Battery laboratories charge and discharge pouch cells for days at a time on a separate tester. Loose cells on a bench get knocked, touch metal and take up working space. These laboratories need a mobile cabinet that holds the cells under test. It is rolled to the tester through aisles shared with people, parked, loaded from the front and wired from behind.

The cabinet is passive. Cells are at most 5 V and 10 A, on leads that the user fuses. They must lie flat on an insulating surface, and a leak must stay on its own level. Nothing on the front should catch a sleeve or lead. The room is dry and indoors. The cabinet need not contain smoke or gas. It may be secured to the building where it is parked.

| Subject | Target or limit |
|---|---|
| Volume | 1,000 a year |
| Size, wheels turned any way | at most 1,050 wide, 470 deep, 1,350 mm high |
| Empty mass | at most 55 kg |
| Cells | to 350 x 200 mm, at least six lying flat |
| Load | 12 kg spread on any level, 45 kg in all; sag at most 3 mm |
| Levels | at least 180 mm free above each; steps of 30 mm or finer |
| Doors | reach at most 450 mm into the aisle; open at least 160°; release at 10 to 40 N |
| Heat | 60 W from cells and leads; air at most 10 K above the room |
| Openings when shut | IP20 |
| Stability, doors shut | stands at 10° tilt, empty or loaded |
| Stability, parked | withstands 20% of its weight pushed at the top |
| Leads | M32 gland holes, one near each level |
| Earth | M6 lug; door or shelf to earth at most 0.1 Ω |

# The design

**What the cells and the aisle ask for**

At 12 kg a level, 45 kg needs 45 / 12 = 3.75, so four levels. I size each for 15 kg, or 60 kg in all. With an estimated 50 kg of cabinet, the casters carry 110 kg, about 1,080 N. On an uneven floor two diagonal wheels can carry nearly all of it: 55 kg each, or 47.5 kg with the brief's 45 kg of cells. Rolled along that diagonal, the wheels trail 24 mm off centre, and one takes (421 + 24) / (2 x 421) of it: 58 kg, or 50.2 kg.

The hard conflict is between depth and height. A cabinet for an aisle is narrow, and a narrow one tips.

**Which way the cells lie**

| Choice | Sized at the limits | Result |
|---|---|---|
| One cell per level | 6 x (180 free + 30 shelf) + about 130 for wheels and base = 1,390 mm | too high |
| Cells front to back | even on post legs of 48 mm, 350 + 23 tray rims + 2 x 48 + 5 pan rims = 474 mm | too deep |
| Two cells end to end | two 416 mm trays on an 868 mm shelf | chosen |
| One wide door | sweeps about 790 mm into the aisle | too far |
| Two doors | sweep about 395 mm each | chosen |
| Ballast against the push | the push grows with the weight | no gain |
| Wider wheel track against the push | needs 2 x 0.2 x 1,220 = 488 mm | too deep |
| Wall tethers where parked | hold at 1,195 mm height, but only against a forward pull | chosen, with rubber buffers behind |

The body is 874 x 397 mm over its pan rims and 1,220 mm high. Four shelves stand 250 mm apart, which leaves 220 mm between the edge of one and the underside of the next.

**Keeping a narrow cabinet upright**

The casters sit near the rims, at 389 and 160 mm from the centre. With the wheels trailing inward by 24 mm, the half track is only 136 mm. The tilt sets this size. With 12 kg on the top level alone, the centre of gravity is about 648 mm up and 5 mm ahead of the middle, and the cabinet stands to atan((136 - 5) / 648) = 11.4°. In a body 40 mm shallower the half track would be 116 mm, and it would tip at about 9.6°, short of the 10° asked. The added depth lies in the 68 mm post legs, which leave the shelves as they are. With the levels set as high as 180 mm of free height allows, and 12 kg on each of the top two, it stands to atan((136 - 4) / 706) = 10.6°.

The push asks for more. The loaded cabinet tips at 1,080 x 136 / 1,220 = 120 N on its top edge, against the 216 N asked.

Two rope tethers therefore go under upper rear corner screws. When the cabinet is pulled forward they share (216 x 1,220 - 1,080 x 136) / 1,195 = 98 N. Across the 30 mm gap a taut 150 mm rope runs aslant to an anchor at its side, so each carries about 49 x 150 / 30 = 245 N, and is rated at 1 kN. Pushed backwards it also tips at about 120 N, and ropes go slack. Two rubber buffers at the rear of the top pan then pass the same 98 N to the wall. They are 30 mm long: a 4 mm test lead, bent at four times its thickness, needs 20 mm behind the back, and casters turned outward reach 3 mm further than the buffers, so these add no depth. All four casters have a pedal brake.

**A frame of two pans and four posts**

A welded frame would be bulky to coat and ship between steps. I bolt four folded posts between a base pan and a top pan. Each post has two M6 screws, one above the other, on both outer faces at both ends, so a corner cannot pivot about one screw. The base rows are 29 mm apart and the top rows 14 mm.

The short rims of each pan run round the corners and end behind the long rims, where the corner screws clamp both layers. This gives rounded corners towards passers-by with no corner weld.

Riveted side and back sheets, 0.8 mm thick, keep the frame square. Their ends step out over the pan rims. The back is two identical halves, one turned over. Their seam flanges stiffen the wide sheet and have holes for cable ties. Each half has a buffer hole at both ends, and the lower one stays blank. The four M32 entries come out at 287, 537, 787 and 1,037 mm, each 142 mm above the underside of a shelf.

**Shelves wider than the doorway**

A shelf must reach the posts behind the door jambs, so it is 868 mm long, while the hinge knuckles leave 781 mm. Tilted by 29° it is 771 mm wide and 444 mm high. With one shelf out, 470 mm is free between its neighbours.

Each shelf is a 1 mm pan with its edges up. Under 12 kg the floor, bending between front and rear edges, sags 5 x 118 x 255³ / (384 x 210,000 x 71) = 1.7 mm. The edges add about 0.2 mm. Four tapping screws go into post holes at 25 mm pitch.

Paint alone is poor insulation, since a tab can scratch it. Two loose polypropylene trays per shelf insulate the cells, hold leaks and lift out for cleaning.

**Doors that breathe, fold back and stay shut**

Each door has 468 holes of 6 mm, 3.2% of its face. Cool air enters low and warm air leaves high. About 3.2 m² of sheet sheds heat too; at an assumed 3 W/m²K, 60 W gives 60 / (3.2 x 3) = 6.3 K. Parked, the back faces a wall; without its 1 m² the rise is 60 / (2.2 x 3) = 9.1 K, with no draught through the vents counted.

Both upright edges are boxed to stiffen the 0.8 mm sheet. Ribs of 1.5 mm behind blank bands take the hinges. The pin stands 0.3 mm in front of the door face, so the door folds back to 181.5°, where it meets the post.

Two 14 N magnets hold each free edge. They let go at about 15 N one after the other, or 29 N together, less what paint and thin sheet take from their rated pull. The recessed pull stands only 3 mm proud, and the hinge knuckles 4.4 mm; a bow handle would catch sleeves. Whether a sleeve or lead still snags is to be tried.

**Making 1,000 a year**

This volume suits programmed cutting and folding without dedicated press dies. The doors alone need 936,000 vent holes a year, so they are punched with cluster tools.

| Piece | Material | Process | What it asks of the shape |
|---|---|---|---|
| Pans | DC01, 1.2 mm | laser, brake, weld, powder coat | wings rounded before the rims are folded |
| Posts | DC01, 1.5 mm | laser, brake, powder coat | round corner formed in strokes; bend reliefs at the front jambs |
| Sides, back halves | DC01, 0.8 mm | laser, brake, powder coat | 15° ramps at the steps |
| Doors | DC01, 0.8 mm | turret punch, brake, powder coat | even 25 mm hole pitch |
| Ribs, stiffeners | DC01, 1.5 mm | laser, brake | plain channels |
| Stop rails | DC01, 1 mm | laser, brake | plain Z |
| Shelves | DC01, 1 mm | laser, brake, powder coat | lips folded before the edges |
| Caster pads | S235, 4 mm | laser, tumble | flat |
| Trays | PP V0 | vacuum forming | 5° draft, round corners |
| Pulls | ABS | injection moulding | mould opens along the slant of the cup |

Bought parts are 50 mm casters rated at 50 kg, slotted butt hinges, pot magnets, membrane grommets, tethers, rubber buffers, earth straps and fasteners.

**Order of assembly**

1. Press nuts and studs into bare parts, weld pans and doors, then coat with threads and earth faces masked.
2. Bolt on the casters, then fit posts, top, magnets and side sheets.
3. Tilt in the shelves, screw them fast and lay in the trays.
4. Hang the doors, snap in the pulls and connect the earth straps while the back is open.
5. Join the back halves and fit them, rivet all panels, then add tethers, the last corner screws, grommets and buffers.

**Check against the brief**

| Target | Verdict |
|---|---|
| 1,000 a year | processes chosen to suit; cycle times to be worked out; not costed |
| Size | met: about 922 x 464 x 1,220 mm with casters turned outward |
| Mass, 55 kg | about 50 kg estimated; to be weighed |
| Six cells, 350 x 200 mm | met: eight trays, flat floor 393 x 228 mm |
| 12 kg a level, 45 kg in all, 3 mm sag | sag met by calculation: 1.9 mm at 12 kg; casters missed: on an uneven floor one can carry 95 x 445 / 842 = 50.2 kg, 53 kg if the cabinet weighs its full 55 kg, or 58 kg with 60 kg of cells, so a rating of at least 60 kg in place of the present 50 kg is needed before release |
| 180 mm free, 30 mm steps | met: 220 mm and 25 mm |
| Door reach and angle | met: about 395 mm and 181.5° |
| Release, 10 to 40 N | 15 to 29 N estimated at full magnet pull; to be tested on painted doors, with stronger magnets if it falls below 10 N |
| 60 W, 10 K | about 6.3 K estimated, or 9.1 K if the back sheds nothing; to be tested against a wall |
| IP20 | 6 mm vents and membrane entries; to be tested |
| 10° tilt, doors shut | about 12.5° empty, 13.3° with all levels loaded and 11.4° with 12 kg on the top level alone, estimated; 10.6° with the levels set high and the top two loaded; to be tested that way |
| 20% push, parked | met by calculation: 98 N forwards, or about 245 N along each slanted tether, and 98 N on the buffers backwards; to be tested |
| M32 entries, M6 earth | met |
| 0.1 Ω | to be measured |

The trade-offs are plain. The tilt margin is only about half a degree with the levels set high and the top two loaded. The longer post legs cost 40 mm of aisle and about 3 kg. With both doors at 90° the empty cabinet stands to only about 9.6°, so it is rolled shut and used tethered. Heavy cells belong low. The brakes lock the wheels, but the swivels stay free. A door forced past its stop will bend at a rib. The lowest shelf comes out only after the one above it. Because one door shape serves both sides, the hole rows differ by 7 mm in height.

To the buyer: the 30 mm behind the parked cabinet is too narrow for a hand, so lead in the test leads and connect the earth first. Then park the cabinet with its buffers against a wall and both tethers clipped taut. Away from the wall, a forward push of about 490 x (136 - 6) / 1,220 = 52 N at the top tips it when empty, as its centre of gravity then lies 6 mm ahead of the middle.

design.py (build123d, millimetres) builds the pieces and their assembly, and ends with product, the parts list, where each made piece names the folder of its shop programs. Its other words: bodies: what moves as one, the first standing still; joins: how the copies of a body hold; joints: a tree, each at 0 in the pose drawn; holds_by: the pair that keeps a setting, or hand, or load; stops: copies that meet at the end of a range; rolls: how it runs on the floor; order: each copy with the way it comes from, and how far; show: about six seconds of the product at work; along: threaded on before the wire is fixed; carries: the load of its use; yearly: how many are made in a year; spec: the ratings, loads, sizes and flows of such a product; turn: leaves its place by turning; harnesses: wires and cables with their ends, holds and runs, cut to length. Part 1 of 2:

FILE: design.py
"""Mobile steel cabinet with perforated doors, for pouch cells under test."""
from math import asin, atan2, cos, degrees, hypot, radians, tan

from build123d import *


# Body, over the posts
HALF_W, HALF_D, CORNER_R = 436, 196, 19
FLAT_X, FLAT_Y = HALF_W - CORNER_R, HALF_D - CORNER_R
CORNERS = [(1, -1), (-1, -1), (1, 1), (-1, 1)]
M3_CLEAR, M4_CLEAR, M6_CLEAR, M6_COARSE = 3.4, 4.5, 6.6, 7  # ISO 273
M3_HEAD = 6.72  # ISO 10642
M3_CLINCH, M4_CLINCH, M6_CLINCH, M4_STUD = 4.2, 5.4, 8.7, 4  # holes for self-clinching nuts and studs
RIVET_HOLE, RIVET_CLEAR = 3.5, 4  # blind rivets ISO 15979, 3.2, before coating: at the tail and under the head

# Casters: the usual 60 x 60 plate, with holes at 48, set out to the rims against tipping
CASTER_X, CASTER_Y, CASTER_H, FLANGE_T, BOLT_GRID = 389, 160, 84, 2, (48, 48, 2, 2)
WHEEL_R, WHEEL_W, AXLE_R, TRAIL = 25, 30, 4, 24
FORK_W, FORK_T, CROWN_Z, RACE_Z, PEDAL_T, PEDAL_TILT = 37, 2.5, 69, 77, 2, 28
PAD_W, PAD_L, PAD_T = 66, 74, 4  # each pad reaches under the rim that it carries
BEAM_L, BEAM_W, BEAM_H, BEAM_T = 386, 72, 20, 1.5  # base stiffeners

# Doors
DOOR_W, DOOR_H, DOOR_T, GAP = 395, 1045, 0.8, 2.5
DOOR_D, DOOR_LIP, HINGE_LIP = 24, 18, 12  # boxed edges
PITCH, VENT_D, VENT_X, COLUMNS, END_ROWS, MID_ROWS, BAND = 25, 6, 213, 13, 10, 16, 74
VENT_Z = -3.5  # the left door is the right one turned over, so its rows stand higher
FIELD_STEP = (END_ROWS + MID_ROWS - 2) * PITCH / 2 + BAND
FIELDS = [(VENT_Z - FIELD_STEP, END_ROWS), (VENT_Z, MID_ROWS), (VENT_Z + FIELD_STEP, END_ROWS)]
JAMB_X, HALF_OPENING = DOOR_W + 1.5 * GAP, DOOR_H / 2 + GAP
RIB_W, RIB_H, RIB_T, RIB_EARTH_X = 52, 12, 1.5, 352  # ribs behind the blank bands

# Pans
PAN_T, BASE_H, TOP_H, RIM_END_R = 1.2, 49, 33, 3
RIM_STEP = PAN_T + 0.1  # the long rims lap over the wings of the short ones
RIM_Y = HALF_D + RIM_STEP
BASE_Z = CASTER_H + PAD_T
MID_Z = BASE_Z + BASE_H + HALF_OPENING
TOP_Z = MID_Z + HALF_OPENING + TOP_H
SCREW_IN, SCREW_EDGE = 28, 8
SCREW_SLOT = 8  # takes up the scatter of bends and paint
SCREW_X, SCREW_Y = HALF_W - SCREW_IN, HALF_D - SCREW_IN
BASE_ROWS, TOP_ROWS = (12, BASE_H - SCREW_EDGE), (11, TOP_H - SCREW_EDGE)
SCREW_Z = [BASE_Z + h for h in BASE_ROWS] + [TOP_Z - h for h in TOP_ROWS]
EARTH_X, EARTH_H = 320, 19  # weld stud M6 in the rear rim
NUT_H, LUG_T, WASHER_T = 3.2, 0.8, 0.5  # each M4 lug of the earth straps lies on bare sheet, under a spring washer and a nut

# Posts
POST_T, POST_END = 1.5, 2 * PAN_T
POST_LEG, POST_RETURN, JAMB_D = 68, 18, 20
PILOT_D, PILOT_IN, PILOTS = 3.3, 11, 38  # holes for ST4.2 shelf screws at the 25 pitch of cabinet frames
INSIDE_R = CORNER_R - POST_T  # of posts and rims alike, so that a post seats on its flats

# Panels
PANEL_T, LAP = 0.8, 15
JOGGLE = 15  # degrees: a ramp that the brake can form in place of a sharp step
RIVET_Z, RIM_RIVET_Y = range(-500, 501, 200), 112
LAP_Z = HALF_OPENING + SCREW_EDGE
SEAM_D, SEAM_RIVET, RIM_RIVET_X = 20, 12, (30, 220)  # back halves
ENTRY_D, ENTRY_X, ENTRY_Z = 32.5, 60, (375, -125)  # gland hole M32

# Hinges
HINGE_Z, HINGE_L, KNUCKLE, LEAF_T, PIN_D, EYE_R = 220, 42, 10.5, 1.5, 5, 2.6
NOTCH_W, NOTCH_L = 7, 47
NOTCH_D = 17  # a window: the boxed edge runs on behind it
HINGE_HOLES, JAMB_HOLE, RIB_HOLE, LEAF_SLOT = (-11, 11), 12, 22, 6.5
PIN_X, PIN_IN = JAMB_X - LEAF_T - EYE_R, DOOR_T + RIB_T - EYE_R
TO_CORNER = (CORNER_R - PIN_IN, FLAT_X - PIN_X)  # a door folds back until its face lies on the round of the post
SWING = round(180 + degrees(atan2(*TO_CORNER) - asin((CORNER_R + PIN_IN) / hypot(*TO_CORNER))), 1)

# Pulls
PULL_X, PULL_W, PULL_L, PULL_T, BAR_W, BAR_T, MOUTH_W, MOUTH_L = 11.5, 41, 92, 2, 15, 3, 20.5, 69
WELL_D, WELL_R, RAKE, WALL, DRAFT = 17, 2, 35, 2, 1  # the closed cup slants in under the bar
ARM_W, ARM_L, ARM_SLOT, BARB, CUP_PLAY = 11, 12, 1.2, 1, 0.3  # snap arms
SLANT, WELL_X = tan(radians(RAKE)), BAR_W + MOUTH_W / 2
CUP_W, CUP_L = MOUTH_W + 2 * WALL / cos(radians(RAKE)), MOUTH_L + 2 * WALL

# Stop rails, magnets, shelves, liners and wall tethers
RAIL_T, RAIL_LEG, RAIL_LIP, RAIL_EARTH_X = 1, 18, 24, 350
MAGNET_D, MAGNET_H, MAGNET_SINK, MAGNET_X, MAGNET_Z = 16, 4.5, 0.4, 11, 14
RAIL_D = DOOR_D + MAGNET_H
SHELF_X, SHELF_Y, SHELF_H, SHELF_LIP, SHELF_END, SHELF_T = HALF_W - 2, HALF_D - POST_LEG - 0.4, 30, 12, 12, 1
SHELF_SCREW_X, SHELF_SCREW_H, SHELF_TILT = HALF_W - PILOT_IN, 21, 29
SEATS = [145 + 10 * PITCH * level for level in range(4)]
LINER_L, LINER_W, LINER_H, LINER_T, LINER_RIM, LINER_R, LINER_DRAFT = 416, 251, 28, 1.7, 6, 10, 5
TETHER_L, TETHER_EYE_T = 150, 1
BUFFER_X, BUFFER_EDGE, BUFFER_D, BUFFER_L, BUFFER_STUD = 300, 9, 25, 30, 18  # rubber buffers that rest on the wall behind
BUFFER_Z = HALF_OPENING + BUFFER_EDGE

LOW, LEFT = (Align.CENTER, Align.CENTER, Align.MIN), (Align.MIN, Align.CENTER)


def strip(points, t, round_at=None):
    """Section of folded sheet. The metal lies left of the points; inside radii are t."""
    with BuildSketch() as section:
        with BuildLine():
            Polyline(*points)
            offset(amount=t, side=Side.LEFT, kind=Kind.INTERSECTION)
        make_face()
        for a, b, c in zip(points, points[1:], points[2:]):
            turns_left = (Vector(b) - Vector(a)).cross(Vector(c) - Vector(b)).Z > 0
            outer = CORNER_R if b == round_at else 2 * t
            near, far = section.vertices().sort_by_distance(Vector(b))[:2]
            for corner, radius in zip((near, far) if turns_left else (far, near), (outer, outer - t)):
                fillet(section.vertices().sort_by_distance(corner)[0], radius)
    return section.sketch


def channel(half_width, height, t):
    return strip([(-half_width, height), (-half_width, 0), (half_width, 0), (half_width, height)], t)


def pan(height, rows):
    """The short rims run on as wings round the corners, and end behind the long rims, under the corner screws."""
    with BuildPart() as p:
        with BuildSketch(Plane.XY.offset(PAN_T + 0.2)):
            RectangleRounded(2 * (HALF_W + PAN_T), 2 * (HALF_D + PAN_T), INSIDE_R + PAN_T)
            RectangleRounded(2 * HALF_W, 2 * HALF_D, INSIDE_R, mode=Mode.SUBTRACT)
            Rectangle(2 * JAMB_X, 2 * HALF_W, mode=Mode.SUBTRACT)
        extrude(amount=height - PAN_T - 0.2)
        for x, y in ((FLAT_X + 0.5, HALF_W), (2 * HALF_W, FLAT_Y)):  # the wings clear the folds of the floor
            Box(2 * x, 2 * y, 2 * PAN_T, align=LOW, mode=Mode.SUBTRACT)
        with BuildSketch():
            RectangleRounded(2 * (HALF_W - PAN_T), 2 * (RIM_Y - PAN_T), CORNER_R - PAN_T)
        extrude(amount=PAN_T)
        for plane, half, flat in ((Plane.XZ, HALF_W, FLAT_Y - 2 * PAN_T), (Plane.YZ, RIM_Y, FLAT_X)):
            with BuildSketch(plane):
                add(channel(half + PAN_T, height, PAN_T))
            extrude(amount=flat, both=True)
        fillet([e for e in p.edges().filter_by(Axis.Y).group_by(Axis.Z)[-1] if abs(e.center().Y) > RIM_Y], RIM_END_R)
        for plane, across in ((Plane.XZ, SCREW_X), (Plane.YZ, SCREW_Y)):
            with BuildSketch(plane):
                with Locations([(s * across, z) for s in (1, -1) for z in rows]):
                    SlotOverall(SCREW_SLOT, M6_CLEAR)
            extrude(amount=2 * HALF_W, both=True, mode=Mode.SUBTRACT)
        with BuildSketch(Plane.YZ):
            with Locations([(s * RIM_RIVET_Y, rows[1]) for s in (1, -1)]):
                Circle(RIVET_HOLE / 2)
        extrude(amount=2 * HALF_W, both=True, mode=Mode.SUBTRACT)
        with BuildSketch(Plane.XZ):
            with Locations([(s * x, rows[1]) for s in (1, -1) for x in RIM_RIVET_X]):
                Circle(RIVET_HOLE / 2)
        extrude(amount=-2 * HALF_D, mode=Mode.SUBTRACT)
    return p.part


def make_top_pan():
    with BuildPart() as p:
        add(pan(TOP_H, TOP_ROWS))
        with BuildSketch(Plane.XZ):
            with Locations([(s * BUFFER_X, TOP_H - BUFFER_EDGE) for s in (1, -1)]):
                Circle(M6_CLINCH / 2)
        extrude(amount=-2 * HALF_D, mode=Mode.SUBTRACT)
    return p.part


def make_base_pan():
    with BuildPart() as p:
        add(pan(BASE_H, BASE_ROWS))
        with BuildSketch(Plane.XZ):
            with Locations((EARTH_X, EARTH_H)):
                Circle(M6_CLEAR / 2)
        extrude(amount=-2 * HALF_D, mode=Mode.SUBTRACT)
        with GridLocations(2 * CASTER_X, 2 * CASTER_Y, 2, 2), GridLocations(*BOLT_GRID):
            Hole(M6_CLEAR / 2)
    return p.part


def make_base_stiffener():
    with BuildPart() as p:
        with BuildSketch(Plane.XZ):
            add(channel(BEAM_W / 2, BEAM_H, BEAM_T))
        extrude(amount=FLAT_Y, both=True)
        Box(BEAM_W - 4 * BEAM_T, BEAM_L, BEAM_T, align=LOW)
        with GridLocations(0, 2 * CASTER_Y, 1, 2), GridLocations(*BOLT_GRID):
            Hole(M6_CLINCH / 2)
    return p.part


def make_caster_pad():
    with BuildPart() as p:
        with BuildSketch():
            RectangleRounded(PAD_W, PAD_L, 4)
        extrude(amount=PAD_T)
        with GridLocations(*BOLT_GRID):
            Hole(M6_CLEAR / 2)
    return p.part


def make_stop_rail():
    with BuildPart() as p:
        with BuildSketch(Plane.YZ):
            add(strip([(RAIL_D, RAIL_LIP), (RAIL_D, 0), (-RIM_STEP, 0), (-RIM_STEP, -RAIL_LEG)], RAIL_T))
        extrude(amount=JAMB_X - 1, both=True)
        with Locations(Plane.XZ * Pos(0, MAGNET_Z)):
            with GridLocations(2 * MAGNET_X, 0, 2, 1):
                Hole(M3_CLINCH / 2)
            with GridLocations(2 * RAIL_EARTH_X, 0, 2, 1):
                Hole(M4_STUD / 2)
    return p.part


def post(leg, lip, panelled):
    """Round-cornered post, with z from the floor. Each panelled leg has rivet holes, and a return with holes for the shelves."""
    foot, head = BASE_Z + POST_END, TOP_Z - POST_END
    with BuildPart() as cuts:
        with BuildSketch(Plane.YZ):
            with Locations([(SCREW_IN, MID_Z + z) for z in RIVET_Z]):
                Circle(RIVET_HOLE / 2)
            with Locations((POST_LEG - 3 * POST_T, foot)):  # room for the base stiffener
                Rectangle(3 * POST_T, BEAM_H, align=Align.MIN)
        extrude(amount=-POST_RETURN)
        with BuildSketch(Plane.XZ.offset(-POST_LEG)):
            with Locations([(-PILOT_IN, SEATS[0] + SHELF_SCREW_H + PITCH * i) for i in range(PILOTS)]):
                Circle(PILOT_D / 2)
        extrude(amount=POST_T)
    with BuildPart() as p:
        with BuildSketch(Plane.XY.offset(foot)):
            add(strip([(-leg, lip), (-leg, 0), (0, 0), (0, POST_LEG), (-POST_RETURN, POST_LEG)], POST_T, (0, 0)))
        extrude(amount=head - foot)
        with Locations([Plane.XZ * Pos(-SCREW_IN, z) for z in SCREW_Z], [Plane.YZ * Pos(SCREW_IN, z) for z in SCREW_Z]):
            Hole(M6_CLINCH / 2, POST_T)
        add(cuts.part, mode=Mode.SUBTRACT)
        if panelled == 2:
            mirror(cuts.part, Plane((0, 0, 0), z_dir=(1, 1, 0)), mode=Mode.SUBTRACT)
    return p.part


def make_rear_post():
    return post(POST_LEG, POST_RETURN, panelled=2)


def make_right_post():
    leg = HALF_W - JAMB_X
    with BuildPart() as p:
        add(post(leg, JAMB_D, panelled=1))
        for z, height in ((BASE_Z + POST_END, BASE_H), (TOP_Z - TOP_H, TOP_H)):  # flat ears behind the rims
            with Locations((-leg, 0, z)):
                Box(2 * POST_T, JAMB_D, height - POST_END, align=Align.MIN, mode=Mode.SUBTRACT)
                Box(2 * POST_T, POST_T, height - POST_END, align=Align.MIN)
        with BuildSketch(Plane.XZ):  # bend reliefs
            with Locations((-leg, MID_Z)), GridLocations(0, 2 * HALF_OPENING + POST_T, 1, 2):
                SlotOverall(6 * POST_T, POST_T)
        extrude(amount=-POST_T, mode=Mode.SUBTRACT)
        with BuildSketch(Plane.YZ.offset(-leg)):
            with Locations([(PIN_IN + JAMB_HOLE, MID_Z + s * HINGE_Z + z) for s in (1, -1) for z in HINGE_HOLES]):
                Circle(M4_CLINCH / 2)
        extrude(amount=POST_T, mode=Mode.SUBTRACT)
    return p.part


def make_left_post():
    return mirror(make_right_post(), Plane.YZ)


def panel(start, end, step, post_lines, rim_rivets):
    """Sheet that faces +y; its ends are joggled to lap over the rims."""
    crest, edge = HALF_OPENING - 0.5, HALF_OPENING + LAP
    root = crest - step / tan(radians(JOGGLE))
    upper = [(step, edge), (step, crest), (0, root)]
    with BuildPart() as p:
        with BuildSketch(Plane.YZ.offset(start)):
            add(strip(upper + [(y, -z) for y, z in reversed(upper)], PANEL_T))
        extrude(amount=end - start)
        with Locations(Plane.XZ):
            with Locations([(x, z) for x in post_lines for z in RIVET_Z]):
                Hole(RIVET_CLEAR / 2)
            for lines, d in ((rim_rivets, RIVET_CLEAR), (post_lines, M6_COARSE)):
                with Locations([(x, z) for x in lines for z in (LAP_Z, -LAP_Z)]):
                    Hole(d / 2)
    return p.part


def make_side_panel():
    return panel(-FLAT_Y, FLAT_Y, PAN_T, (SCREW_Y, -SCREW_Y), (RIM_RIVET_Y, -RIM_RIVET_Y))


def make_back_half():
    reach = HALF_OPENING - LAP
    with BuildPart() as p:
        add(panel(0, FLAT_X, RIM_STEP + PAN_T, (SCREW_X,), RIM_RIVET_X))
        with Locations(Plane.XZ):
            with Locations([(BUFFER_X, z) for z in (BUFFER_Z, -BUFFER_Z)]):  # only the upper one takes a buffer
                Hole(M6_COARSE / 2)
        Box(4 * PANEL_T, 2 * PANEL_T, 2 * reach, mode=Mode.SUBTRACT)
        with BuildSketch():  # flange at the centre seam
            add(strip([(SEAM_D, PANEL_T), (0, PANEL_T), (0, -SEAM_D)], PANEL_T))
        extrude(amount=reach, both=True)
        with BuildSketch(Plane.XZ):
            with GridLocations(0, 2 * (reach + PANEL_T), 1, 2):  # bend reliefs
                SlotOverall(8 * PANEL_T, 2 * PANEL_T)
            with Locations([(ENTRY_X, z) for z in ENTRY_Z]):
                Circle(ENTRY_D / 2)
        extrude(amount=-PANEL_T, mode=Mode.SUBTRACT)
        with Locations(Plane.YZ):
            with Locations([(-SEAM_RIVET, z) for z in RIVET_Z]):
                Hole(RIVET_HOLE / 2)
            with Locations([(-SEAM_RIVET, s * z) for s in (1, -1) for z in ENTRY_Z]):  # ties grip the test leads here
                Hole(M6_CLEAR / 2)
    return p.part


def make_door():
    with BuildPart() as p:
        with BuildSketch():
            add(strip([(DOOR_LIP, DOOR_D), (0, DOOR_D), (0, 0), (DOOR_W, 0), (DOOR_W, DOOR_D), (DOOR_W - HINGE_LIP, DOOR_D)], DOOR_T))
        extrude(amount=DOOR_H / 2 - 2 * DOOR_T, both=True)
        with BuildSketch(Plane.YZ.offset(DOOR_W / 2)):
            add(channel(DOOR_H / 2, DOOR_D, DOOR_T), rotation=-90)
        extrude(amount=DOOR_W / 2 - 2 * DOOR_T, both=True)
        with Locations((DOOR_W, 0, HINGE_Z), (DOOR_W, 0, -HINGE_Z)):
            Box(2 * NOTCH_W, 2 * NOTCH_D, NOTCH_L, mode=Mode.SUBTRACT)
        with BuildSketch(Plane.XZ):
            for z, rows in FIELDS:
                with Locations((VENT_X, z)), GridLocations(PITCH, PITCH, COLUMNS, rows):
                    Circle(VENT_D / 2)
            with Locations((PULL_X + WELL_X - SLANT * DOOR_T / 2, 0)):
                Rectangle(CUP_W + SLANT * DOOR_T + 2 * CUP_PLAY, CUP_L + 2 * CUP_PLAY)
        extrude(amount=-DOOR_T, mode=Mode.SUBTRACT)
    return p.part


def make_door_rib():
    """Its flanges run on past the hinge, and are tack welded to the door's edge above and below the window."""
    with BuildPart() as p:
        with BuildSketch(Plane.YZ.offset(NOTCH_W)):
            add(channel(RIB_W / 2, RIB_H, RIB_T), rotation=-90)
        extrude(amount=DOOR_W - NOTCH_W - DOOR_T - 0.2)
        with Locations((DOOR_W, 0)):
            Box(2 * NOTCH_W, 4 * RIB_T, RIB_W, mode=Mode.SUBTRACT)
        with Locations(Plane.XZ), Locations([(PIN_X - GAP / 2 - RIB_HOLE, z) for z in HINGE_HOLES], (RIB_EARTH_X, 0)):
            Hole(M4_STUD / 2)
    return p.part


def finger_well(top, wall=0):
    """The room for the fingers up to this height; with a wall, the outside of its cup."""
    with BuildPart() as p:
        for z in (top, -WELL_D - wall):
            grow = 2 * (wall + z * tan(radians(DRAFT)) / cos(radians(RAKE)))
            with BuildSketch(Plane.XY.offset(z)):
                with Locations((WELL_X + SLANT * z, 0)):
                    Rectangle(MOUTH_W + grow / cos(radians(RAKE)), MOUTH_L + grow)
        loft(ruled=True)
        fillet(p.edges().group_by(Axis.Z)[0].sort_by(SortBy.LENGTH)[-2:], WELL_R + wall)
    return p.part


def arm_field(width, top):
    """A field of the cup's end wall that follows its slant, from this height down to the root of the snap arm."""
    with BuildSketch() as s:
        Polygon(*[(WELL_X + SLANT * z + side * width / 2, z) for side, z in ((-1, top), (-1, -ARM_L), (1, -ARM_L), (1, top))], align=None)
    return s.sketch


def make_pull():
    grip = DOOR_T + CUP_PLAY
    with BuildPart() as barb:
        with BuildSketch(Plane.YZ):
            with Locations((-CUP_L / 2, -grip)):
                Polygon((0.5, 0), (-BARB, 0), (-BARB, -0.8), (0.5, -6), align=None)
        extrude(amount=PULL_W)
        with BuildSketch(Plane.XZ):
            add(arm_field(ARM_W, 0))
        extrude(amount=PULL_L, mode=Mode.INTERSECT)
    with BuildPart() as p:
        with BuildSketch():
            RectangleRounded(PULL_W, PULL_L, 3.5, align=LEFT)
        extrude(amount=BAR_T, taper=RAKE + 2 * DRAFT)
        with Locations((BAR_W, 0, PULL_T)):
            Box(PULL_W, PULL_L, BAR_T, align=(*LEFT, Align.MIN), mode=Mode.SUBTRACT)
        add([finger_well(0, WALL), barb.part, barb.part.mirror(Plane.XZ)])
        add(finger_well(BAR_T), mode=Mode.SUBTRACT)
        with Locations((BAR_W, 0)):  # blunt edge of the bar
            Box(BAR_T, MOUTH_L, BAR_T, align=(*LEFT, Align.MIN), mode=Mode.SUBTRACT)
        with BuildSketch(Plane.XZ.offset(MOUTH_L / 2 - 1)):  # slots that free the snap arms
            add(arm_field(ARM_W + 2 * ARM_SLOT, 0))
            add(arm_field(ARM_W, -grip), mode=Mode.SUBTRACT)
        slot = extrude(amount=PULL_L - CUP_L, taper=-DRAFT, mode=Mode.SUBTRACT)
        mirror(slot, Plane.XZ, mode=Mode.SUBTRACT)
    return p.part


def make_shelf():
    """A pan with its edges up. The lips stop short of the posts, and leave ears that the screws draw up to them."""
    lip, top = SHELF_Y + SHELF_LIP, SHELF_H - SHELF_T
    with BuildPart() as p:
        with BuildSketch(Plane.YZ):
            add(strip([(-lip, top), (-SHELF_Y, top), (-SHELF_Y, 0), (SHELF_Y, 0), (SHELF_Y, top), (lip, top)], SHELF_T))
        extrude(amount=HALF_W - POST_RETURN - 3, both=True)
        with BuildSketch(Plane.YZ):
            add(channel(SHELF_Y, SHELF_H - 2 * SHELF_T, SHELF_T))
        extrude(amount=SHELF_X - 2 * SHELF_T, both=True)
        with BuildSketch(Plane.XZ):
            add(channel(SHELF_X, SHELF_END, SHELF_T))
        extrude(amount=SHELF_Y - 2 * SHELF_T, both=True)
        fillet([e for e in p.edges().filter_by(Axis.Z) if abs(e.center().Y) > lip - SHELF_T], 4)
        with BuildSketch(Plane.XZ):
            with Locations((0, SHELF_SCREW_H)), GridLocations(2 * SHELF_SCREW_X, 0, 2, 1):
                SlotOverall(6, M4_CLEAR)
        extrude(amount=SHELF_Y, both=True, mode=Mode.SUBTRACT)
    return p.part


def liner_form(wall=0):
    """The room in a liner, under a plate as large as its rim; with a wall, the liner's outside."""
    with BuildPart() as p:
        with BuildSketch(Plane.XY.offset(LINER_H)):
            RectangleRounded(LINER_L - 2 * (LINER_RIM - wall), LINER_W - 2 * (LINER_RIM - wall), LINER_R + wall)
        extrude(amount=LINER_T - LINER_H - wall, taper=LINER_DRAFT)
        fillet(p.edges().group_by(Axis.Z)[0], 2 * LINER_T + wall)
        with BuildSketch(Plane.XY.offset(LINER_H - wall)):
            RectangleRounded(LINER_L, LINER_W, 1)
        extrude(amount=LINER_T)
        fillet(p.faces().filter_by(Axis.Z).sort_by(Axis.Z)[1].inner_wires()[0].edges(), 2 * LINER_T - wall)
    return p.part


def make_liner():
    """Insulating tray: its rim keeps cells and leaks on the shelf, and tabs off the steel."""
    with BuildPart() as p:
        add(liner_form(LINER_T))
        add(liner_form(), mode=Mode.SUBTRACT)
    return p.part


# Bought butt hinge, about its pin. Its slots set the door's height on the post and its gap on the rib
def leaf(hole, slot_angle, knuckles):
    """Knuckles are (from, to) along the pin."""
    outer = EYE_R + LEAF_T
    root = outer + 0.5
    with BuildPart() as p:
        with Locations((-root, EYE_R, 0)):
            Box(hole + 8 - root, LEAF_T, HINGE_L, align=(Align.MAX, Align.MIN, Align.CENTER))
        chamfer(p.edges().filter_by(Axis.Y).group_by(Axis.X)[0], 2)
        with BuildSketch(Plane.XZ):
            with Locations([(-hole, z) for z in HINGE_HOLES]):
                SlotOverall(LEAF_SLOT, M4_CLEAR, rotation=slot_angle)
        extrude(amount=-outer, mode=Mode.SUBTRACT)
        for low, high in knuckles:
            with BuildSketch(Plane.XY.offset(low)):
                Circle(outer)
                with Locations((0, outer)):
                    Rectangle(root, LEAF_T, align=Align.MAX)
                Circle(EYE_R, mode=Mode.SUBTRACT)
            extrude(amount=high - low)
    return p.part


def make_post_leaf():
    half, pin = HINGE_L / 2 - KNUCKLE - 0.1, HINGE_L / 2 + 0.1
    with BuildPart() as p:
        add([leaf(JAMB_HOLE, 90, [(-half, half)]), turned((2 * EYE_R, -half, half), (PIN_D, -pin, pin))])
        with Locations(Pos(0, 0, pin), Pos(0, 0, -pin) * Rot(180, 0, 0)):
            add(dome(1.5 * PIN_D, LEAF_T))
    return p.part


def make_door_leaf():
    end = HINGE_L / 2
    return leaf(RIB_HOLE, 0, [(-end, KNUCKLE - end), (end - KNUCKLE, end)])


# Bought swivel caster, about its swivel axis
def make_caster_flange():
    with BuildPart() as p:
        with BuildSketch(Plane.XY.offset(CASTER_H)):
            RectangleRounded(60, 60, 6)
            with GridLocations(*BOLT_GRID):
                Circle(M6_CLEAR / 2, mode=Mode.SUBTRACT)
        extrude(amount=-FLANGE_T)
        with Locations((0, 0, RACE_Z)):
            Cylinder(21, CASTER_H - RACE_Z, align=LOW)
        fillet(p.edges().group_by(Axis.Z)[0], 2)
        with Locations((0, 0, CROWN_Z - FORK_T - 2.1)):  # kingpin
            Cylinder(5, 12, align=LOW)
            Cylinder(9, 2, align=LOW)
    return p.part


def make_caster_fork():
    half, nose = FORK_W / 2, TRAIL + 10
    with BuildPart() as p:
        with BuildSketch() as plan:
            with Locations((0, -nose)):
                Rectangle(FORK_W, nose + half, align=LOW[1:])
            fillet(plan.vertices().group_by(Axis.Y)[-1], 2)
        extrude(amount=RACE_Z)
        Box(FORK_W - 2 * FORK_T, 2 * nose, CROWN_Z - FORK_T, align=LOW, mode=Mode.SUBTRACT)
        with BuildSketch(Plane.YZ) as side:
            Polygon((-nose, CROWN_Z), (-nose, WHEEL_R - 16), (half, WHEEL_R + 14), (half, RACE_Z), (-half, RACE_Z),
                    (-half, CROWN_Z), align=None)
            fillet(side.vertices().sort_by(Axis.Y)[:2], 10)
        extrude(amount=FORK_W, both=True, mode=Mode.INTERSECT)
        with Locations([(s * (half + 9), -6, 0) for s in (1, -1)]):  # flutes in the legs
            Cylinder(10, RACE_Z, align=LOW, mode=Mode.SUBTRACT)
        Hole(5.1)
        axle = Plane.YZ.shift_origin((0, -TRAIL, WHEEL_R))
        with BuildSketch(axle):
            Circle(AXLE_R)
        extrude(amount=half + PEDAL_T, both=True)
        with BuildSketch(axle.offset(half + PEDAL_T), axle.offset(-half - PEDAL_T - 3)):
            RegularPolygon(6, 6, major_radius=False)
        extrude(amount=3)
    return p.part


def make_caster_wheel():
    with BuildPart() as p:
        with Locations(Plane.YZ):
            Cylinder(WHEEL_R, WHEEL_W)
            fillet(p.edges().filter_by(GeomType.CIRCLE), 3)
            Cylinder(9, FORK_W - 2 * FORK_T - 0.4)
            Hole(AXLE_R + 0.1)
    return p.part


def make_caster_pedal():
    wing, tread = 42, 16
    with BuildPart() as p:
        with BuildSketch(Plane.YZ.offset(FORK_W / 2)):
            Polygon((-wing, 5), (-wing, -2), (0, -6), (wing, -2), (wing, 5), align=None)
            Circle(9)
            Circle(AXLE_R + 0.1, mode=Mode.SUBTRACT)
        extrude(amount=PEDAL_T)
        with BuildSketch(Plane.XY.offset(5)) as treads:
            with Locations([(FORK_W / 2, s * (wing - tread / 2)) for s in (1, -1)]):
                Rectangle(13, tread, align=LEFT)
            fillet(treads.vertices().group_by(Axis.X)[-1], 4)
        extrude(amount=PEDAL_T)
    return p.part


# Standard parts
def turned(*steps, bore=0):
    """Round part from steps of (diameter, from z, to z)."""
    with BuildPart() as p:
        for d, low, high in steps:
            with Locations((0, 0, low)):
                Cylinder(d / 2, high - low, align=LOW)
        if bore:
            Hole(bore / 2)
    return p.part


def dome(d, h):
    with BuildPart() as p:
        with BuildSketch(Plane.XZ):
            with BuildLine():
                Polyline((0, h), (0, 0), (d / 2, 0))
                TangentArc((0, h), (d / 2, 0), tangent=(1, 0))
            make_face()
        revolve(axis=Axis.Z)
    return p.part


def make_button_screw(d, length, head, key):
    with BuildPart() as p:
        add(turned((d, -length, 0), (head, 0, 0.08 * d)))
        add(Pos(0, 0, 0.08 * d) * dome(head, 0.53 * d))
        with BuildSketch(Plane.XY.offset(0.2 * d)):
            RegularPolygon(key / 2, 6, major_radius=False)
        extrude(amount=d, mode=Mode.SUBTRACT)
    return p.part


def make_nut(d, flats, height):
    with BuildPart() as p:
        with BuildSketch():
            RegularPolygon(flats / 2, 6, major_radius=False)
            Circle(d / 2, mode=Mode.SUBTRACT)
        extrude(amount=height)
    return p.part


def make_lock_nut(d, flats, height, overall):
    with BuildPart() as p:
        add([make_nut(d, flats, height), turned((0.9 * flats, height, overall), bore=d)])
    return p.part


def make_hex_screw(d, length, flats, height, flange=0):
    with BuildPart() as p:
        with BuildSketch():
            RegularPolygon(flats / 2, 6, major_radius=False)
        extrude(amount=height)
        add(turned((d, -length, 0), (flange or d, 0, height / 4)))
    return p.part


def make_magnet_screw():
    with BuildPart() as p:
        add(turned((3, -8, 0)))
        Cone(1.5, M3_HEAD / 2, M3_HEAD / 2 - 1.5, align=(Align.CENTER, Align.CENTER, Align.MAX))
        with BuildSketch():
            RegularPolygon(1, 6, major_radius=False)
        extrude(amount=-1.3, mode=Mode.SUBTRACT)
    return p.part


def make_magnet():
    with BuildPart() as p:
        Cylinder(MAGNET_D / 2, MAGNET_H, align=LOW)
        with Locations((0, 0, MAGNET_H)):
            CounterSinkHole(M3_CLEAR / 2, M3_HEAD / 2 + MAGNET_SINK, counter_sink_angle=90)
    return p.part


def make_wall_tether():
    """Steel rope with a crimped eye at each end; it hangs along x."""
    with BuildPart() as p:
        with BuildSketch():
            for x, way in ((0, 1), (TETHER_L, -1)):
                with Locations((x + 10 * way, 0)):
                    Rectangle(20, 5)
                with Locations((x, 0)):
                    Circle(6.5)
                    Circle(M6_CLEAR / 2, mode=Mode.SUBTRACT)
        extrude(amount=TETHER_EYE_T)
        add(Pos(0, 0, 2.5) * Rot(0, 90, 0) * turned((4, 10, 20), (2, 20, TETHER_L - 20), (4, TETHER_L - 20, TETHER_L - 10)))
    return p.part


def make_grommet():
    """Its membrane is cut open when the test leads go in."""
    with BuildPart() as p:
        add(turned((35.5, -3, 0), (ENTRY_D, 0, PANEL_T), (40, PANEL_T, PANEL_T + 3)))
        add(turned((24, -3, PANEL_T + 2)), mode=Mode.SUBTRACT)
    return p.part


def make_blind_rivet(grip):
    with BuildPart() as p:
        add([dome(6.5, 1.1), turned((3.2, -grip, 0), (4.6, -grip - 2.5, -grip))])
        Hole(0.9)
    return p.part


# Places. A fastener's z points out of the face that it bears on.
def facing(point, way):
    return Plane(point, z_dir=way).location


def behind(place, t):
    return place * Pos(0, 0, -t) * Rot(180, 0, 0)


def up(place, t):
    return place * Pos(0, 0, t)


TURNED_OVER = [Pos(0, 0, MID_Z) * Rot(0, a, 0) for a in (0, 180)]
BASE, TOP = Pos(0, 0, BASE_Z), Pos(0, 0, TOP_Z) * Rot(0, 180, 0)
CASTERS = [Pos(x * CASTER_X, y * CASTER_Y) for x, y in CORNERS]
AXLES = [c * Pos(0, -TRAIL, WHEEL_R) * Rot(-PEDAL_TILT, 0, 90 - 90 * x) for c, (x, y) in zip(CASTERS, CORNERS)]
CASTER_BOLTS = [c * b for c in CASTERS for b in GridLocations(*BOLT_GRID)]
RAILS = [t * Pos(0, -HALF_D, -HALF_OPENING) for t in TURNED_OVER]
MAGNETS = [r * facing((s * MAGNET_X, RAIL_D, MAGNET_Z), (0, -1, 0)) for r in RAILS for s in (1, -1)]
DOORS = [t * Pos(GAP / 2, -HALF_D, 0) for t in TURNED_OVER]
RIBS = [d * Pos(0, DOOR_T, z) for d in DOORS for z in (-HINGE_Z, HINGE_Z)]
HINGES = [t * Pos(PIN_X, PIN_IN - HALF_D, z) for t in TURNED_OVER for z in (-HINGE_Z, HINGE_Z)]
HINGE_SCREWS = [h * facing((EYE_R, JAMB_HOLE, z), (-1, 0, 0)) for h in HINGES for z in HINGE_HOLES]
HINGE_STUDS = [h * facing((-RIB_HOLE, EYE_R, z), (0, 1, 0)) for h in HINGES for z in HINGE_HOLES]
STRAP_STUDS = [RAILS[0] * facing((s * RAIL_EARTH_X, RAIL_D, MAGNET_Z), (0, -1, 0)) for s in (1, -1)]
STRAP_STUDS += [rib * facing((RIB_EARTH_X, RIB_T, 0), (0, 1, 0)) for rib in (RIBS[0], RIBS[3])]
EARTH = facing((EARTH_X, RIM_Y + PAN_T, BASE_Z + EARTH_H), (0, 1, 0))
SIDES = [Pos(s * HALF_W, 0, MID_Z) * Rot(0, 0, -90 * s) for s in (1, -1)]
BACKS = [t * Pos(0, HALF_D, 0) for t in TURNED_OVER]
ENTRIES = [b * facing((ENTRY_X, 0, z), (0, 1, 0)) for b in BACKS for z in ENTRY_Z]
PANELS = [(s, PAN_T, (SCREW_Y, -SCREW_Y), (RIM_RIVET_Y, -RIM_RIVET_Y)) for s in SIDES]
PANELS += [(b, RIM_STEP + PAN_T, (SCREW_X,), RIM_RIVET_X) for b in BACKS]
POST_RIVETS = [p * facing((x, PANEL_T, z), (0, 1, 0)) for p, _, lines, _ in PANELS for x in lines for z in RIVET_Z]
RIM_RIVETS = [p * facing((x, PANEL_T + step, z), (0, 1, 0)) for p, step, _, lines in PANELS for x in lines for z in (LAP_Z, -LAP_Z)]
FIXINGS = [facing((x * a, y * b, z), way) for x, y in CORNERS for z in SCREW_Z
           for a, b, way in ((HALF_W, SCREW_Y, (x, 0, 0)), (SCREW_X, HALF_D, (0, y, 0)))]
SHELF_SCREWS = [facing((x * SHELF_SCREW_X, y * (SHELF_Y - SHELF_T), z + SHELF_SCREW_H), (0, -y, 0)) for z in SEATS for x, y in CORNERS]
TETHERS = [Plane((s * SCREW_X, RIM_Y + PAN_T + PANEL_T, MID_Z + LAP_Z), (0, 0, -1), (0, 1, 0)).location for s in (1, -1)]
BUFFERS = [facing((s * BUFFER_X, RIM_Y + PAN_T + PANEL_T, MID_Z + BUFFER_Z), (0, 1, 0)) for s in (1, -1)]


def lapped(fixing):
    """Whether this corner screw also passes through a panel."""
    return abs(fixing.position.Z - MID_Z) < HALF_OPENING + LAP and fixing.z_axis.direction.Y > -0.5


def seated(fixing):
    """Where the head of this corner screw bears: on a rim, a panel or the eye of a tether."""
    head = up(fixing, PAN_T + RIM_STEP * abs(fixing.z_axis.direction.Y) + PANEL_T * lapped(fixing))
    return up(head, TETHER_EYE_T * any(head.position == t.position for t in TETHERS))

if __name__ == "__main__":
    stiffener, pad, tether = make_base_stiffener(), make_caster_pad(), make_wall_tether()
    rail, rear_post, side, back = make_stop_rail(), make_rear_post(), make_side_panel(), make_back_half()
    door, rib, pull, post_leaf, door_leaf = make_door(), make_door_rib(), make_pull(), make_post_leaf(), make_door_leaf()
    shelf, liner = make_shelf(), make_liner()
    flange, fork, wheel, pedal = make_caster_flange(), make_caster_fork(), make_caster_wheel(), make_caster_pedal()
    screw6, screw4 = make_button_screw(6, 10, 10.5, 4), make_button_screw(4, 8, 7.6, 2.5)
    nut6, nut4 = make_nut(6, 10, 5.2), make_nut(4, 7, NUT_H)
    bolt6, shelf_screw = make_hex_screw(6, 16, 10, 4), make_hex_screw(4.2, 13, 7, 4, flange=8.8)
    lock4, stud4, strap_stud = make_lock_nut(4, 7, NUT_H, 5), turned((4, 0, 10)), turned((4, 0, 12))
    clinch6 = turned((M6_CLINCH, -0.9, 0), (11, 0, 4), bore=6)
    clinch4 = turned((M4_CLINCH, -0.9, 0), (7.9, 0, 2), bore=4)
    clinch3 = turned((M3_CLINCH, -0.9, 0), (6.3, 0, 1.5), bore=3)
    washer6, washer4 = turned((12, 0, WASHER_T), bore=6.4), turned((9, 0, WASHER_T), bore=4.3)
    post_rivet, rim_rivet, seam_rivet = (make_blind_rivet(PANEL_T + t) for t in (POST_T, PAN_T, PANEL_T))
    magnet, magnet_screw, grommet = make_magnet(), make_magnet_screw(), make_grommet()
    wall_buffer = turned((6, -BUFFER_STUD, 0), (BUFFER_D, 0, BUFFER_L))
    assembly = Compound(children=[
        BASE * make_base_pan(),  # Base pan-1
        TOP * make_top_pan(),  # Top pan-1
        *[BASE * Pos(s * CASTER_X, 0, PAN_T) * stiffener for s in (1, -1)],  # Base stiffener
        *[up(c, CASTER_H) * pad for c in CASTERS],  # Caster pad
        *[r * rail for r in RAILS],  # Stop rail
        Pos(HALF_W, -HALF_D) * make_right_post(),  # Right post-1
        Pos(-HALF_W, -HALF_D) * make_left_post(),  # Left post-1
        Pos(HALF_W, HALF_D) * Rot(0, 0, 90) * rear_post,  # Rear post-1
        Pos(-HALF_W, HALF_D) * Rot(0, 0, 180) * rear_post,  # Rear post-2
        *[s * side for s in SIDES],  # Side panel
        *[b * back for b in BACKS],  # Back half
        *[d * door for d in DOORS],  # Door
        *[r * rib for r in RIBS],  # Door rib
        *[d * Pos(PULL_X, 0, 0) * Rot(90, 0, 0) * pull for d in DOORS],  # Pull
        *[h * door_leaf for h in HINGES],  # Door leaf
        *[h * Rot(0, 0, -90) * post_leaf for h in HINGES],  # Post leaf
        *[Pos(0, 0, z) * shelf for z in SEATS],  # Shelf
        *[Pos(s * (LINER_L / 2 + 1), 0, z + SHELF_T) * liner for z in SEATS for s in (1, -1)],  # Liner
        *[s * shelf_screw for s in SHELF_SCREWS],  # Shelf screw
        *[c * flange for c in CASTERS],  # Caster flange
        *[c * fork for c in CASTERS],  # Caster fork
        *[a * wheel for a in AXLES],  # Caster wheel
        *[a * pedal for a in AXLES],  # Caster pedal
        *[behind(up(b, CASTER_H), FLANGE_T) * Rot(0, 0, 30) * bolt6 for b in CASTER_BOLTS],  # Caster bolt
        *[up(BASE * b, PAN_T + BEAM_T) * clinch6 for b in CASTER_BOLTS],  # Caster nut
        *[seated(f) * screw6 for f in FIXINGS],  # Corner screw
        *[behind(f, POST_T) * clinch6 for f in FIXINGS],  # Corner nut
        *[r * post_rivet for r in POST_RIVETS],  # Post rivet
        *[r * rim_rivet for r in RIM_RIVETS],  # Rim rivet
        *[BACKS[0] * facing((PANEL_T, -SEAM_RIVET, z), (1, 0, 0)) * seam_rivet for z in RIVET_Z],  # Seam rivet
        *[s * screw4 for s in HINGE_SCREWS],  # Hinge screw
        *[behind(s, LEAF_T + POST_T) * clinch4 for s in HINGE_SCREWS],  # Jamb nut
        *[up(s, -RIB_T) * stud4 for s in HINGE_STUDS],  # Hinge stud
        *[up(s, LEAF_T) * lock4 for s in HINGE_STUDS],  # Hinge nut
        *[m * magnet for m in MAGNETS],  # Magnet
        *[up(m, MAGNET_H - MAGNET_SINK) * magnet_screw for m in MAGNETS],  # Magnet screw
        *[behind(m, RAIL_T) * clinch3 for m in MAGNETS],  # Magnet nut
        *[up(s, -t) * strap_stud for s, t in zip(STRAP_STUDS, (RAIL_T, RAIL_T, RIB_T, RIB_T))],  # Strap stud
        *[up(s, LUG_T) * washer4 for s in STRAP_STUDS],  # Strap washer
        *[up(s, LUG_T + WASHER_T) * nut4 for s in STRAP_STUDS],  # Strap nut
        up(EARTH, -PAN_T) * turned((14, -2, 0), (6, 0, 20)),  # Earth stud-1
        up(EARTH, 5.2) * washer6,  # Earth washer-1
        *[up(EARTH, h) * nut6 for h in (0, 5.2 + WASHER_T)],  # Earth nut
        *[e * grommet for e in ENTRIES],  # Grommet
        *[t * tether for t in TETHERS],  # Wall tether
        *[behind(b, PANEL_T + PAN_T) * clinch6 for b in BUFFERS],  # Buffer nut
        *[b * wall_buffer for b in BUFFERS],  # Wall buffer
    ])

POSTS = ["Right post-1", "Left post-1", "Rear post-1", "Rear post-2"]
UP, DOWN, FRONT, REAR = (0, 0, 1), (0, 0, -1), (0, -1, 0), (0, 1, 0)
WAYS = [(1, 0, 0), (-1, 0, 0), FRONT, REAR]
HANDS = [(1, 1, "right"), (2, -1, "left")]
FOUR = range(1, 5)


def lot(name, count, nth=1):
    """The nth run of so many copies."""
    return [f"{name}-{count * (nth - 1) + i + 1}" for i in range(count)]


def put(copies, way, travel):
    return {"put": copies, "from": way, "travel": travel}


def drive_in(name, places, chosen=lambda place: True, sense=1):
    """A step for the fasteners of each face."""
    faces = [([f"{name}-{i}" for i, p in enumerate(places, 1) if chosen(p) and p.z_axis.direction.dot(Vector(way)) * sense > 0.5], way)
             for way in WAYS]
    return [put(copies, way, 12 if sense > 0 else 5) for copies, way in faces if copies]


def group(name, first, *steps):
    return {"group": name, "steps": [{"put": [first]}, *steps]}


def strap(n, s, hand):
    """Earth strap from the lower stop rail to a door, led along the hinge line"""
    frame, door = (STRAP_STUDS[i].position for i in (n - 1, n + 1))
    return {"name": f"Earth strap {hand}", "after": f"Pull-{n}",
            "ends": {"frame": {"on": f"Strap stud-{n}", "by": "ring M4", "at": frame, "out": UP, "row": FRONT},
                     "door": {"on": f"Strap stud-{n + 2}", "by": "ring M4", "at": door, "out": (-s, 0, 0), "row": REAR}},
            "runs": [["frame", 355, (frame + door) / 2 + (-50 * s, 0, 0), door + (-45 * s, 12, -28), "door"]],
            "wires": [["PE", "frame.1", "door.1", "2.5 mm2 green-yellow flex"]]}


PAINT = "#e8e7e0 paint"
CASTER = "swivel castor 50 mm with plate and side brake, 50 kg"
HINGE = {"bought": "steel butt hinge 42 x 50 x 1.5, riveted 5 mm pin, slotted leaves, painted", "material": "steel", "finish": PAINT}
RIVET = {"bought": "blind rivet ISO 15979 3.2x6, painted head", "material": "steel", "finish": PAINT, "set": True}
# Cut edges are deburred before coating. Threads, earth faces and the seats of the corner screws are masked
PAINTED = ["Base pan", "Top pan", "Base stiffener", "Stop rail", "Right post", "Left post", "Rear post", "Side panel", "Back half",
           "Door", "Door rib", "Shelf"]
MADE = {**{name: ("steel DC01", PAINT) for name in PAINTED},
        "Caster pad": ("mild steel S235", PAINT), "Pull": ("ABS", "#2b2b2c plastic"), "Liner": ("PP V0", "#9a9c9e plastic")}
# Machine screws are bought with a thread-locking patch
STANDARD = {"Corner screw": "ISO7380 M6x10", "Corner nut": "CLINCH M6", "Hinge screw": "ISO7380 M4x8", "Jamb nut": "CLINCH M4",
            "Hinge stud": "STUD M4x10", "Hinge nut": "ISO10511 M4", "Magnet screw": "ISO10642 M3x8", "Magnet nut": "CLINCH M3",
            "Caster bolt": "ISO4017 M6x16", "Caster nut": "CLINCH M6", "Earth washer": "DIN137 M6", "Earth nut": "ISO4032 M6",
            "Strap stud": "STUD M4x12", "Strap washer": "DIN137 M4", "Strap nut": "ISO4032 M4",
            "Buffer nut": "CLINCH M6"}

product = {
    "name": "Pouch cell test rack cabinet",
    "yearly": 1000,
    "pieces": {
        **{name: {"folder": name.lower().replace(" ", "_"), "material": material, "finish": finish}
           for name, (material, finish) in MADE.items()},
        **{name: {"bought": size, "finish": "zinc steel"} for name, size in STANDARD.items()},
        "Post rivet": RIVET, "Rim rivet": RIVET, "Seam rivet": RIVET, "Post leaf": HINGE, "Door leaf": HINGE,
        **{f"Caster {part}": {"bought": CASTER, "material": "steel", "finish": "zinc steel"} for part in ("flange", "fork")},
        "Caster pedal": {"bought": CASTER, "material": "steel", "finish": "#55524e paint"},
        "Caster wheel": {"bought": CASTER, "material": "polyurethane", "finish": "black plastic", "grams": 65},
        "Magnet": {"bought": "ferrite pot magnet 16 x 4.5, countersunk for M3, 14 N", "material": "steel", "finish": "zinc steel"},
        # Thread and serrations cut through the paint, and bond each shelf to its posts
        "Shelf screw": {"bought": "tapping screw ISO 7053 ST4.2x13, hexagon head with serrated flange", "material": "steel",
                        "finish": "zinc steel", "threads": [{"male": True, "d": 4.2, "pitch": -1.4, "from": [0, 0, 0], "to": [0, 0, -13]}]},
        "Earth stud": {"bought": "projection weld stud M6x20, stainless", "material": "stainless steel 304", "finish": "stainless steel",
                       "threads": [{"male": True, "d": 6, "pitch": 1, "from": [0, 0, 0], "to": [0, 0, 20]}]},
        # The cabinet is narrow: where it is parked, both tethers are clipped to the wall against tipping
        "Wall tether": {"bought": "anti-tip tether, steel rope 2 x 150 with two 6.6 eyes, 1 kN, sold with snap hook and wall anchor",
                        "material": "steel", "finish": "zinc steel"},
        # Ropes hold only a forward pull: against a backward push, the buffers rest on the wall
        "Wall buffer": {"bought": "rubber buffer 25 x 30 with stud M6x18", "material": "rubber EPDM", "finish": "black rubber",
                        "threads": [{"male": True, "d": 6, "pitch": 1, "from": [0, 0, 0], "to": [0, 0, -BUFFER_STUD]}]},
        "Grommet": {"bought": "membrane grommet for an M32 hole", "material": "rubber EPDM", "finish": "black rubber"},
    },
    "bodies": {
        "frame": ["Base pan-1"],
        **{f"{hand} door": [f"Door-{n}", f"Pull-{n}", *lot("Door rib", 2, n), *lot("Door leaf", 2, n),
                            *lot("Hinge stud", 4, n), *lot("Hinge nut", 4, n),
                            *[f"Strap {part}-{n + 2}" for part in ("stud", "washer", "nut")]]
           for n, s, hand in HANDS},
        **{f"{part} {i}": [f"Caster {part}-{i}"] for part in ("fork", "wheel", "pedal") for i in FOUR},
    },
    "joins": [
        # Pads are stitch welded; stiffeners, rails and ribs are spot welded, the earth stud projection welded.
        *[[c, "Base pan-1", "weld"] for c in ["Earth stud-1", *lot("Caster pad", 4), *lot("Base stiffener", 2), "Stop rail-1"]],
        ["Stop rail-2", "Top pan-1", "weld"],
        *[[c, f"Door-{n}", "weld"] for n in (1, 2) for c in lot("Door rib", 2, n)],
        # Nuts and M4 studs are self-clinching: the sheet flows into a knurled undercut
        *[[c, POSTS[i - 1], "press"] for i in FOUR for c in lot("Corner nut", 8, i)],
        *[[c, POSTS[n - 1], "press"] for n in (1, 2) for c in lot("Jamb nut", 4, n)],
        *[[c, f"Base stiffener-{n}", "press"] for n in (1, 2) for c in lot("Caster nut", 4, n) + lot("Caster nut", 4, n + 2)],
        *[[c, f"Stop rail-{n}", "press"] for n in (1, 2) for c in lot("Magnet nut", 2, n)],
        *[[c, "Top pan-1", "press"] for c in lot("Buffer nut", 2)],
        *[[c, f"Door rib-{i}", "press"] for i in FOUR for c in lot("Hinge stud", 2, i)],
        *[[f"Strap stud-{i}", c, "press"] for i, c in zip(FOUR, ["Stop rail-1", "Stop rail-1", "Door rib-1", "Door rib-4"])],
        *[[f"Pull-{n}", f"Door-{n}", "snap"] for n in (1, 2)],
        *[[c, f"Shelf-{i}", "rests"] for i in FOUR for c in lot("Liner", 2, i)],  # they lie between its edges, and lift out
    ],
    "joints": [
        # An open door swings freely; only when shut is it held, by its magnets
        *[{"name": f"{hand} door", "type": "hinge", "on": "frame", "moves": f"{hand} door", "at": HINGES[2 * n - 1].position,
           "axis": (0, 0, s), "range": [0, SWING], "holds_by": "hand"} for n, s, hand in HANDS],
        *[{"name": f"swivel {i}", "type": "hinge", "on": "frame", "moves": f"fork {i}", "at": up(c, RACE_Z).position, "axis": UP}
          for i, c in zip(FOUR, CASTERS)],
        *[{"name": f"wheel {i}", "type": "hinge", "on": f"fork {i}", "moves": f"wheel {i}", "at": a.position, "axis": (1, 0, 0)}
          for i, a in zip(FOUR, AXLES)],
        *[{"name": f"brake {i}", "type": "hinge", "on": f"fork {i}", "moves": f"pedal {i}", "at": a.position, "axis": (1, 0, 0),
           "range": [0, 2 * PEDAL_TILT], "holds_by": [f"Caster pedal-{i}", f"Caster fork-{i}"]} for i, a in zip(FOUR, AXLES)],
    ],
    "stops": [
        # Shut, each door lies on a lower and an upper magnet, which let go at 15 to 29 N on the pull; open, on its post
        *[{"joint": f"{hand} door", "at": 0, "between": [f"Door-{n}", f"Magnet-{n}"]} for n, s, hand in HANDS],
        *[{"joint": f"{hand} door", "at": SWING, "between": [f"Door-{n}", POSTS[n - 1]]} for n, s, hand in HANDS],
    ],
    "rolls": {"along": FRONT, "wheels": [[f"wheel {i}", f"Caster wheel-{i}"] for i in FOUR]},
    "harnesses": [strap(*hand) for hand in HANDS],
    "order": [
        # Base, top and doors are clinched and welded, then coated, before anything is bolted to them
        {"put": ["Base pan-1"]},
